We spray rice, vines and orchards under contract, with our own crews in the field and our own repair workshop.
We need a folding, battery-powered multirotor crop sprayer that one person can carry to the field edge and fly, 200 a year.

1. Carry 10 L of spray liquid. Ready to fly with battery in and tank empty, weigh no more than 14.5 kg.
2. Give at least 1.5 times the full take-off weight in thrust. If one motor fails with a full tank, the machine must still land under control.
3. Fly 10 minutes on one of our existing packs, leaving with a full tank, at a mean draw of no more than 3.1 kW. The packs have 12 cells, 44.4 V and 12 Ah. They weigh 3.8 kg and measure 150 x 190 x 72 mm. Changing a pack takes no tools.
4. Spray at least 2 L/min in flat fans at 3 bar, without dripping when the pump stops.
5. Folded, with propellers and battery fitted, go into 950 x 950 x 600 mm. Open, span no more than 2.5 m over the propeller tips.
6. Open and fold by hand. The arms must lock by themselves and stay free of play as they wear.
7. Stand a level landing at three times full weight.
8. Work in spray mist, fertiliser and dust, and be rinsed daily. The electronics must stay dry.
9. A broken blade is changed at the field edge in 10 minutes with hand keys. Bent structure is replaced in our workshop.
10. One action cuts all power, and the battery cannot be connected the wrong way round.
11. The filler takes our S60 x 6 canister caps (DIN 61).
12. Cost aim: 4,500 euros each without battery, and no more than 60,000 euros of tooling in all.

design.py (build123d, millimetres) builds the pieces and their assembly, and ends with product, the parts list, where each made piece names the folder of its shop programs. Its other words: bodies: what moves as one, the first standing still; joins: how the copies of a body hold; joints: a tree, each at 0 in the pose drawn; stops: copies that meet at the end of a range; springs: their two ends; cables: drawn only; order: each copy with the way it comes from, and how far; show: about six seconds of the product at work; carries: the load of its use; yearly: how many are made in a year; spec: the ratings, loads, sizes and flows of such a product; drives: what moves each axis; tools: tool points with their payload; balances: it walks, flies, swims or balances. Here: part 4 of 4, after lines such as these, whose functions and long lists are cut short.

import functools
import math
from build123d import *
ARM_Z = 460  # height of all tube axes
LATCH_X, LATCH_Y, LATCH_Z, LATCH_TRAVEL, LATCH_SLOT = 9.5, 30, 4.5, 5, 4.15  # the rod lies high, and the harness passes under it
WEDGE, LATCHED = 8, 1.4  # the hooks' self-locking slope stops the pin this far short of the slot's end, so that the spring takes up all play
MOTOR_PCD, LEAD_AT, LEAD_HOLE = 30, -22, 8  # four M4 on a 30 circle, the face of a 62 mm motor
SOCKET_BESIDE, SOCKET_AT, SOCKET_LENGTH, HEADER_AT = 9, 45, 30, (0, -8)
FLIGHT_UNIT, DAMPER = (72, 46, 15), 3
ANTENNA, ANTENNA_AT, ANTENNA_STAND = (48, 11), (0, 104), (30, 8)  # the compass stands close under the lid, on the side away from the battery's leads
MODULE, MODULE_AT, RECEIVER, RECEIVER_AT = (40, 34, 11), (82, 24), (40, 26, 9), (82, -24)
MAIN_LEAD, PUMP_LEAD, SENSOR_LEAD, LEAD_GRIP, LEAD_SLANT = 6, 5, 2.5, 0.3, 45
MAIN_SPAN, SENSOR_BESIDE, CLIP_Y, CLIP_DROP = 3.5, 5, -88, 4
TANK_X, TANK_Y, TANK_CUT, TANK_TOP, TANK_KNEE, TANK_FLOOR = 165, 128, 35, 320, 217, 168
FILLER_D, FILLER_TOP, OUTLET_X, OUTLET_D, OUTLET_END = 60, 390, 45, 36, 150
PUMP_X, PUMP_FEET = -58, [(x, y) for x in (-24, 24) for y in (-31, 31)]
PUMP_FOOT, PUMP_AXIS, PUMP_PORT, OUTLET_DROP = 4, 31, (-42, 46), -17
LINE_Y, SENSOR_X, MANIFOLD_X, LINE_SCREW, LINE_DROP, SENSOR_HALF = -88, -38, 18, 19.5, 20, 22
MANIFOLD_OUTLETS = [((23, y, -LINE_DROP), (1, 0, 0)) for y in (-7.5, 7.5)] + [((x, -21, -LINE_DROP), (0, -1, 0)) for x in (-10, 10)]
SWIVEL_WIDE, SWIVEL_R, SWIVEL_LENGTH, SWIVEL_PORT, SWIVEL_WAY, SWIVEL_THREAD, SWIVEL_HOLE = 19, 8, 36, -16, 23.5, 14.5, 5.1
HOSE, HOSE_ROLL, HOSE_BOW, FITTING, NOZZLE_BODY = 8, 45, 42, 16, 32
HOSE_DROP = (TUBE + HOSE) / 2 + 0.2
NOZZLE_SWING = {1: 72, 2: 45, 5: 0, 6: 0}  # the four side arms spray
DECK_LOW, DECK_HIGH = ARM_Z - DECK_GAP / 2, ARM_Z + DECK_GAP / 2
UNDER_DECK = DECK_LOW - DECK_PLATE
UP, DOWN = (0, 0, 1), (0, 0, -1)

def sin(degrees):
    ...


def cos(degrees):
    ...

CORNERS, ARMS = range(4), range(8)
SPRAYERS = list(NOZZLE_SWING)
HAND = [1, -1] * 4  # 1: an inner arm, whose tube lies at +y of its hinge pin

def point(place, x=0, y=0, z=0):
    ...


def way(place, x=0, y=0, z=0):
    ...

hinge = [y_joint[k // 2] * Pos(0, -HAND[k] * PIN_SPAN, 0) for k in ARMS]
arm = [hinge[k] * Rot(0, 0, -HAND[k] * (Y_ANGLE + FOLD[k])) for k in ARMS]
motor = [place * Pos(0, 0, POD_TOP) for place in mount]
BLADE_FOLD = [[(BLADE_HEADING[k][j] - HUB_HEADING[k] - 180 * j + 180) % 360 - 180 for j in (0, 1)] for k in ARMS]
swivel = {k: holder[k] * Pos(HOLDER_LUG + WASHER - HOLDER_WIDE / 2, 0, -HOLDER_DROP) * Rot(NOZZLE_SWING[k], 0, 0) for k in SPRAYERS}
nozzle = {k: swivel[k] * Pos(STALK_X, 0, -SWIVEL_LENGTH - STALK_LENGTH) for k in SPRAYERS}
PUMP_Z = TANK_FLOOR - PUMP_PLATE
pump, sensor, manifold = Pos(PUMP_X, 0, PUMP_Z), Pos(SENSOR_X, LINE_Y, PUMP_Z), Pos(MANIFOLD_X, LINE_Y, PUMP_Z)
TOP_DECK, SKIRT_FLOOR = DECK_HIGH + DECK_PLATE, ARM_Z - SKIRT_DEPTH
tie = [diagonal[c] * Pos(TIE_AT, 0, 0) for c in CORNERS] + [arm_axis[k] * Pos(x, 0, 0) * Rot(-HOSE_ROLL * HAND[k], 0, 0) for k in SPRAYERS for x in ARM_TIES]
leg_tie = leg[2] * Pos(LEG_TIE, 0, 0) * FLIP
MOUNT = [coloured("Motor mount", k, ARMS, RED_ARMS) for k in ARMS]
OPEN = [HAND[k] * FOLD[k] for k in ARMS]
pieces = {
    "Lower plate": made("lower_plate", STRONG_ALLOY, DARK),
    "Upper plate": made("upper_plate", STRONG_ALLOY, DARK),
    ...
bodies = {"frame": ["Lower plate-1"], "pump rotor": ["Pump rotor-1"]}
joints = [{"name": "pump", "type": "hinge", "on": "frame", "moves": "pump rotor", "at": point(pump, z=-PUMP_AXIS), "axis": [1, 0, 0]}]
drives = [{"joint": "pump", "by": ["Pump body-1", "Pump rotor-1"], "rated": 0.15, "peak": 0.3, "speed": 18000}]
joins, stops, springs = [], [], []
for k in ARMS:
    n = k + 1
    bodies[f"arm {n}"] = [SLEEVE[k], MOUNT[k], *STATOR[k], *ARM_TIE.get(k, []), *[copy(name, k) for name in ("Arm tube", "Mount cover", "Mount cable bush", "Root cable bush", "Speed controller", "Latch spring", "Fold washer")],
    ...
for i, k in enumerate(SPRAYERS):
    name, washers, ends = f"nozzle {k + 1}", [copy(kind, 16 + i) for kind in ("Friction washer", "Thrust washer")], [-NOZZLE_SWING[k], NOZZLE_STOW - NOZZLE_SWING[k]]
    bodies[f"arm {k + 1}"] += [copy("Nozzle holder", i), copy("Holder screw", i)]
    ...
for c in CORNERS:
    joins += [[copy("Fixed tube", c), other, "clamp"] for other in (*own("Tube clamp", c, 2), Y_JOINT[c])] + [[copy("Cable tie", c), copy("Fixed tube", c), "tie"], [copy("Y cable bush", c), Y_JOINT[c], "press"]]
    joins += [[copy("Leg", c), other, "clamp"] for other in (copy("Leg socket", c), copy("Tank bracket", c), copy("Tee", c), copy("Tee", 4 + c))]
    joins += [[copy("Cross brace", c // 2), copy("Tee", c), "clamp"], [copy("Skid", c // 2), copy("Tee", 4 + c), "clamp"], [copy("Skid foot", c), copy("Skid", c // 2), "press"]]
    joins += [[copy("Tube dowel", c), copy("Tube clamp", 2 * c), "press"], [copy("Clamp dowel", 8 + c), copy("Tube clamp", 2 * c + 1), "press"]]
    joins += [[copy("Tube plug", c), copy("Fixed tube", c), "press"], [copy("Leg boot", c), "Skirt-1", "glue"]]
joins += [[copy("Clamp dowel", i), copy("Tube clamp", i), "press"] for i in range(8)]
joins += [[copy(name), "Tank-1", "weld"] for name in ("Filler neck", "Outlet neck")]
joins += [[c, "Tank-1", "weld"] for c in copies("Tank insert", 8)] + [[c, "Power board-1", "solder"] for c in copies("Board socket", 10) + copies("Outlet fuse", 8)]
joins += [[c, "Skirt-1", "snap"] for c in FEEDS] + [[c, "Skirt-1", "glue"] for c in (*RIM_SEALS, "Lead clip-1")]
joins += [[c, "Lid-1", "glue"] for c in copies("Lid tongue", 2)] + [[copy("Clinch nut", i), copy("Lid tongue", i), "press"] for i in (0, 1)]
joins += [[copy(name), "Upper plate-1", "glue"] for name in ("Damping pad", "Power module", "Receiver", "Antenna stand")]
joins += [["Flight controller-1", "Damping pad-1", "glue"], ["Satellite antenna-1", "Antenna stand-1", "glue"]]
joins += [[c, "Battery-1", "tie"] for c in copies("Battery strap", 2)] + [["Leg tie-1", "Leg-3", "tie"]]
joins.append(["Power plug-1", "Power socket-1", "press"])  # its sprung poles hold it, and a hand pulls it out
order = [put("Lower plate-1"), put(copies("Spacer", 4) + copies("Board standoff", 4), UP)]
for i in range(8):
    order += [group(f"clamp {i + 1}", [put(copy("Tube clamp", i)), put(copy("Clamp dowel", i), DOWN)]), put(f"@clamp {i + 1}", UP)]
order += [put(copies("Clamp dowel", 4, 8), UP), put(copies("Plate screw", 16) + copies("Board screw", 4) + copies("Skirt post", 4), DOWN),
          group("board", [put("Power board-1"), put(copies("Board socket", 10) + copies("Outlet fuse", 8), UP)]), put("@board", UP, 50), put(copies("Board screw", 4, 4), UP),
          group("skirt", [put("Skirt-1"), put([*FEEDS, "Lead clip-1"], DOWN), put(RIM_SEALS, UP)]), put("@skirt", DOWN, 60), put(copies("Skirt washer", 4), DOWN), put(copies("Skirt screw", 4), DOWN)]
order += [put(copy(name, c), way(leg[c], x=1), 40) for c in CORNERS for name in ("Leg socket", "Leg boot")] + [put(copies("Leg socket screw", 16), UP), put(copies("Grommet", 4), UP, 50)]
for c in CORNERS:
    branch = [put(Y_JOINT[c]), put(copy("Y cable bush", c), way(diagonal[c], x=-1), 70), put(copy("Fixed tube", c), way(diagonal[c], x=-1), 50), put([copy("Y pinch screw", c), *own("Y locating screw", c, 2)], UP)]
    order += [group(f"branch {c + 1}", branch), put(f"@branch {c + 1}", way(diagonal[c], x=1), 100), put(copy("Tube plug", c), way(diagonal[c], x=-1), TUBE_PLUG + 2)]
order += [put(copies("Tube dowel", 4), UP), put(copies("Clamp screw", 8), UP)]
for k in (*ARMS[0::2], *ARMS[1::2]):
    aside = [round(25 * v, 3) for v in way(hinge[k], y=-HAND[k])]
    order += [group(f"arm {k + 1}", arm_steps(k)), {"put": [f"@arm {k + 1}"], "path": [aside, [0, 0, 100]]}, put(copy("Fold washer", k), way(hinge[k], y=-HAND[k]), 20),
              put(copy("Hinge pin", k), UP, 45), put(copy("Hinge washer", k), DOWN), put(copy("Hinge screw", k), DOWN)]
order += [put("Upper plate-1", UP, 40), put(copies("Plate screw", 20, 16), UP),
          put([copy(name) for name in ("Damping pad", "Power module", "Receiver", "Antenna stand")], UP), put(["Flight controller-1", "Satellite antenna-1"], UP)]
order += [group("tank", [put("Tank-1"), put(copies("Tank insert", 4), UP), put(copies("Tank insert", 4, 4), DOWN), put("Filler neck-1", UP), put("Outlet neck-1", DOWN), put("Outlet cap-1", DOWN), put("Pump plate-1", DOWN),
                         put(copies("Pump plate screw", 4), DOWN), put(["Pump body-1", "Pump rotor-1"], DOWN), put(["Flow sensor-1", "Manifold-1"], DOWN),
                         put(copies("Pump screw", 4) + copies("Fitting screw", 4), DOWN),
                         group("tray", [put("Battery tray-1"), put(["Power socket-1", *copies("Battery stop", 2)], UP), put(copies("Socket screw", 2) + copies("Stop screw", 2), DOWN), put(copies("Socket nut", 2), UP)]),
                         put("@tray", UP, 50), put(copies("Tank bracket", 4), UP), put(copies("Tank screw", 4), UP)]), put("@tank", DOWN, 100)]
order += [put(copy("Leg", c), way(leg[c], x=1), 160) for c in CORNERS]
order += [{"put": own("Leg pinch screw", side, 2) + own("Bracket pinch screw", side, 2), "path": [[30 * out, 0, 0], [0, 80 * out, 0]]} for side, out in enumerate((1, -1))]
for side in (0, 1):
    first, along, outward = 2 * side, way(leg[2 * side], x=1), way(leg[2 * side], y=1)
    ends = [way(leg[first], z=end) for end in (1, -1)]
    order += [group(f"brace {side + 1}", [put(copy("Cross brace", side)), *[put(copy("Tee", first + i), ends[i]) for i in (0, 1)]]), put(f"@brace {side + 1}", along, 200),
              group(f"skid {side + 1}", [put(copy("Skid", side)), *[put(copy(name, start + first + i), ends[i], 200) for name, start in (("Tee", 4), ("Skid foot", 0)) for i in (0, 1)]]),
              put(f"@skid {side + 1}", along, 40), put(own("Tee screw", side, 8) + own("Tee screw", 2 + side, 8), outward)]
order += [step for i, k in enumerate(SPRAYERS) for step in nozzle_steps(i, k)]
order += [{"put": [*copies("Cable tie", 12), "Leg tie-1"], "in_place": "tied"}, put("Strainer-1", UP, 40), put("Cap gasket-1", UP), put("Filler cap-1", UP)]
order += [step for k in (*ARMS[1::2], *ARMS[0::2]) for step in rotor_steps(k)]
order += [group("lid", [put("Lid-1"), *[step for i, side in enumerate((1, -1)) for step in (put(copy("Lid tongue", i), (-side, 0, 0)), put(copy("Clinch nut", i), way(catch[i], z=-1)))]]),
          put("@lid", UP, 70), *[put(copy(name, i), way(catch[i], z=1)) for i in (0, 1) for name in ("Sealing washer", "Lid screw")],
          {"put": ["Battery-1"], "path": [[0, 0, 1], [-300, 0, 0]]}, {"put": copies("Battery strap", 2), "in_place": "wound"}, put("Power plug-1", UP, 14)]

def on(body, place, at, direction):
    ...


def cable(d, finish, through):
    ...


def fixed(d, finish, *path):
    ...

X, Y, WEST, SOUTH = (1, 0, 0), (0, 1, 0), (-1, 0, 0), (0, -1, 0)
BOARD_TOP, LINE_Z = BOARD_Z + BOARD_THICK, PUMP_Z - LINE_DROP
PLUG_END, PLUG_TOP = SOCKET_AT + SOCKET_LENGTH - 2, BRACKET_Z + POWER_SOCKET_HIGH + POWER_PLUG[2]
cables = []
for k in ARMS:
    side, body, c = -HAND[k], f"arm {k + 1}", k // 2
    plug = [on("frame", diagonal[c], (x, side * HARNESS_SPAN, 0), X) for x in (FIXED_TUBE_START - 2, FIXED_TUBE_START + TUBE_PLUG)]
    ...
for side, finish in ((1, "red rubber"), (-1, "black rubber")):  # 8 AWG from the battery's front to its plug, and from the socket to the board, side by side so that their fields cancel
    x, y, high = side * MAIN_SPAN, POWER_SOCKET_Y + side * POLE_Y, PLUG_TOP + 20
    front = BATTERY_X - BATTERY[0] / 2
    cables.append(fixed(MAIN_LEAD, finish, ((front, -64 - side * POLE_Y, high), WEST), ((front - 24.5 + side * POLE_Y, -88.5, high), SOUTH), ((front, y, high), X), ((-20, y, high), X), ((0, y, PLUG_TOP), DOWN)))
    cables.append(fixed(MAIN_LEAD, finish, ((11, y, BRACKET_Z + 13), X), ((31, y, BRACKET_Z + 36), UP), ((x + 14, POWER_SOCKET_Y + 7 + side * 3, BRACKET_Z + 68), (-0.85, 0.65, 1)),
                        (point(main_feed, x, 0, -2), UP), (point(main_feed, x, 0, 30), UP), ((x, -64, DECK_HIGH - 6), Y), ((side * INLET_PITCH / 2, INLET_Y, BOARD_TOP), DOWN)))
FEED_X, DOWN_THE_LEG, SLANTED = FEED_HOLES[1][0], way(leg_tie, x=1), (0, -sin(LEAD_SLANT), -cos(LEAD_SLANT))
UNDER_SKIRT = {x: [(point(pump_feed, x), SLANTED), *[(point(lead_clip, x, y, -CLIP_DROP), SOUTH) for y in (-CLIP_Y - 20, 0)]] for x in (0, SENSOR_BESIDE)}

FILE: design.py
cables += [  # the leads of pump and flow sensor are clipped to the skirt, above the battery's way out, and tied to a leg
    fixed(PUMP_LEAD, "black rubber", ((-PLUG_END, 0, BOARD_TOP + 4), WEST), ((FEED_X, 7, UNDER_DECK - 2), DOWN), *UNDER_SKIRT[0], ((-92, -138, 345), DOWN_THE_LEG),
          (point(leg_tie, 0, 1.3, -14.2), DOWN_THE_LEG), ((-104, -140, 190), (-0.4, 0.6, -1)), ((-130, -55, 140), (0, 1, -0.3)), ((PUMP_X - 59, -14, PUMP_Z - PUMP_AXIS), Y)),  # pump
    fixed(SENSOR_LEAD, "black rubber", ((-FLIGHT_UNIT[0] / 2, 12, TOP_DECK + 10), WEST), ((FEED_X + 8, 11, ARM_Z), DOWN), ((FEED_X + SENSOR_BESIDE + 1, 9, UNDER_DECK - 2), DOWN),
          *UNDER_SKIRT[SENSOR_BESIDE], ((-88, -142, 345), DOWN_THE_LEG), (point(leg_tie, 0, -2.7, -14.2), DOWN_THE_LEG),
          ((-96, -146, 185), (-0.1, 0.6, -1)), ((-70, -120, 120), (1, 0.5, -0.2)), ((SENSOR_X, LINE_Y, LINE_Z - 10), UP)),  # flow sensor
    fixed(3, "grey rubber", ((*HEADER_AT, BOARD_TOP), UP), ((0, -28, DECK_HIGH - 7), SOUTH), ((0, -44, TOP_DECK + 2), UP), ((0, -FLIGHT_UNIT[1] / 2, TOP_DECK + 13), Y)),  # nine throttle signals
    fixed(4, "red rubber", ((0, PLUG_END, BOARD_TOP + 4), Y), ((15, PLUG_END + 16, BOARD_TOP + 6), (1, 0, 0.2)), ((29, PLUG_END, ARM_Z + 7), (0, -1, 0.6)), ((29, 52, TOP_DECK + 1), (0.4, -1, 0.6)),
          ((MODULE_AT[0] - MODULE[0] / 2, 34, TOP_DECK + 7), X)),  # power module
    fixed(3, "red rubber", ((MODULE_AT[0] - MODULE[0] / 2, 16, TOP_DECK + 7), WEST), ((FLIGHT_UNIT[0] / 2, 14, TOP_DECK + 9), WEST)),  # 5 V
    fixed(3, "grey rubber", ((RECEIVER_AT[0] - RECEIVER[0] / 2, -18, TOP_DECK + 5), WEST), ((FLIGHT_UNIT[0] / 2, -15, TOP_DECK + 8), WEST)),  # receiver
    fixed(3, "black rubber", ((0, ANTENNA_AT[1] - ANTENNA[0] / 2, TOP_DECK + ANTENNA_STAND[1] + 4), SOUTH), ((0, FLIGHT_UNIT[1] / 2, TOP_DECK + 9), SOUTH)),  # antenna
    fixed(12, "clear", ((OUTLET_X, 26, OUTLET_END + OUTLET_DROP), Y), ((-28, 104, PUMP_Z - PUMP_AXIS), WEST), ((PUMP_X + PUMP_PORT[0], PUMP_PORT[1], PUMP_Z - PUMP_AXIS), SOUTH)),  # suction hose
    fixed(12, "clear", ((PUMP_X + PUMP_PORT[0], -PUMP_PORT[1], PUMP_Z - PUMP_AXIS), SOUTH), ((SENSOR_X - SENSOR_HALF, LINE_Y, LINE_Z), X)),  # delivery hose
    fixed(12, "clear", ((SENSOR_X + SENSOR_HALF, LINE_Y, LINE_Z), X), ((MANIFOLD_X - 22, LINE_Y, LINE_Z), X)),
]
# Nozzle hoses, up the tank's sides and along the tubes. Each hangs in a bow under its hinge pin, so that it is as long as the open arm needs.
for k, (start, direction) in zip(SPRAYERS, MANIFOLD_OUTLETS):
    c, body = k // 2, f"arm {k + 1}"
    x, y = (1 if c in (0, 3) else -1), (1 if c < 2 else -1)
    under = [((95 + 6 * x, 0, 135), Y), ((40 + 20 * x, 135, 170), (-0.5, 0.5, 1))] if y > 0 else []
    rise = [((x * 16, y * 149, 235), (x * 0.2, 0, 1)), ((x * 42, y * 154, 342), (x * 0.5, 0, 1)), ((x * 130, y * 160, 412), (x, y * 0.35, 0.55))]
    ties = [on(body, tie[4 + 2 * SPRAYERS.index(k) + i], (0, 0, -HOSE_DROP), X) for i in (0, 1)]
    ties[1][2] = way(arm[k], x=1)
    cables.append(cable(HOSE, "black rubber", [on("frame", manifold, start, direction), *[on("frame", Pos(0, 0, 0), *spot) for spot in under + rise], on("frame", tie[c], (0, 0, -HOSE_DROP), X),
                                               on("frame", hinge[k], (0, 0, -HOSE_BOW), (cos(70), -HAND[k] * sin(70), 0)), ties[0], ties[1],
                                               on(f"nozzle {k + 1}", swivel[k], (-FITTING, 0, SWIVEL_PORT), X)]))


def moves(name, arms, value):
    return {f"{name} {k + 1}": value(k) for k in arms}


product = {
    "name": "Folding eight-rotor crop spraying drone, 10 L",
    "yearly": 200,
    "pieces": pieces, "bodies": bodies, "joins": joins, "joints": joints, "stops": stops, "springs": springs, "drives": drives,
    "tools": [{"on": "Tank-1", "at": [0, 0, (TANK_TOP + TANK_KNEE) / 2], "payload_kg": 10}],
    "balances": True,
    # Battery rail: 12 cells, 44.4 V, 70 A in hover and 160 A at full throttle; battery with its 200 A fuse, keyed anti-spark plug and socket, two 8 AWG leads, power board.
    #   Motors 1 to 8: each on its own 40 A speed controller (limited to 20 A, about what the 130 rpm/V winding draws at full throttle; soft start), by its arm harness from board sockets 1 to 8, each behind a 25 A fuse, and three phase leads.
    #   Pump: its own driver, 1.5 A, from board socket 9 behind a 5 A fuse.
    #   Power module: from board socket 10 behind a 3 A fuse.
    # 5 V rail: power module, 5 A; flight controller, and from it receiver, satellite antenna and flow sensor, each by its own lead.
    # Signals: nine throttle lines from the flight controller to the board's header, and on through the third pin of each socket.
    # Stop: the motors are disarmed by radio, and a lost link lands the drone and stops the pump; pulling the plug cuts all drives. No brakes or encoders.
    "cables": cables,
    "order": order,
    "show": [
        {"move": moves("latch", ARMS, lambda k: LATCH_TRAVEL), "seconds": 0.3},
        {"move": moves("fold", ARMS[1::2], lambda k: OPEN[k]), "seconds": 1},
        {"move": moves("fold", ARMS[0::2], lambda k: OPEN[k]), "seconds": 1},
        {"move": {**moves("latch", ARMS, lambda k: LATCHED), **moves("nozzle", SPRAYERS, lambda k: -NOZZLE_SWING[k])}, "seconds": 0.4},
        {"move": {f"blade {k + 1}{letter}": -BLADE_FOLD[k][j] for k in ARMS for j, letter in enumerate("ab")}, "seconds": 1.1},
        {"move": {**moves("rotor", ARMS, lambda k: -HAND[k] * 1800), "pump": 1800}, "seconds": 2.7, "steady": True},
    ],
    "carries": [{"on": ["Tank-1"], "newtons": 100}],
    "spec": {"grams": 14500,
             "volts": 44.4, "watts": 3100, "run_hours": 0.17,
             "loads": [{"on": MOUNT[k], "newtons": 54, "way": UP, "at": point(motor[k], MOTOR_PCD / 2)} for k in ARMS[:2]],  # full thrust; all four corners are alike
             "flows": [{"of": "water", "bar": 3, "in": point(swivel[k], 5 - FITTING, 0, SWIVEL_PORT), "out": point(nozzle[k], z=-NOZZLE_BODY - 13.5), "bore": 1} for k in SPRAYERS]},
}
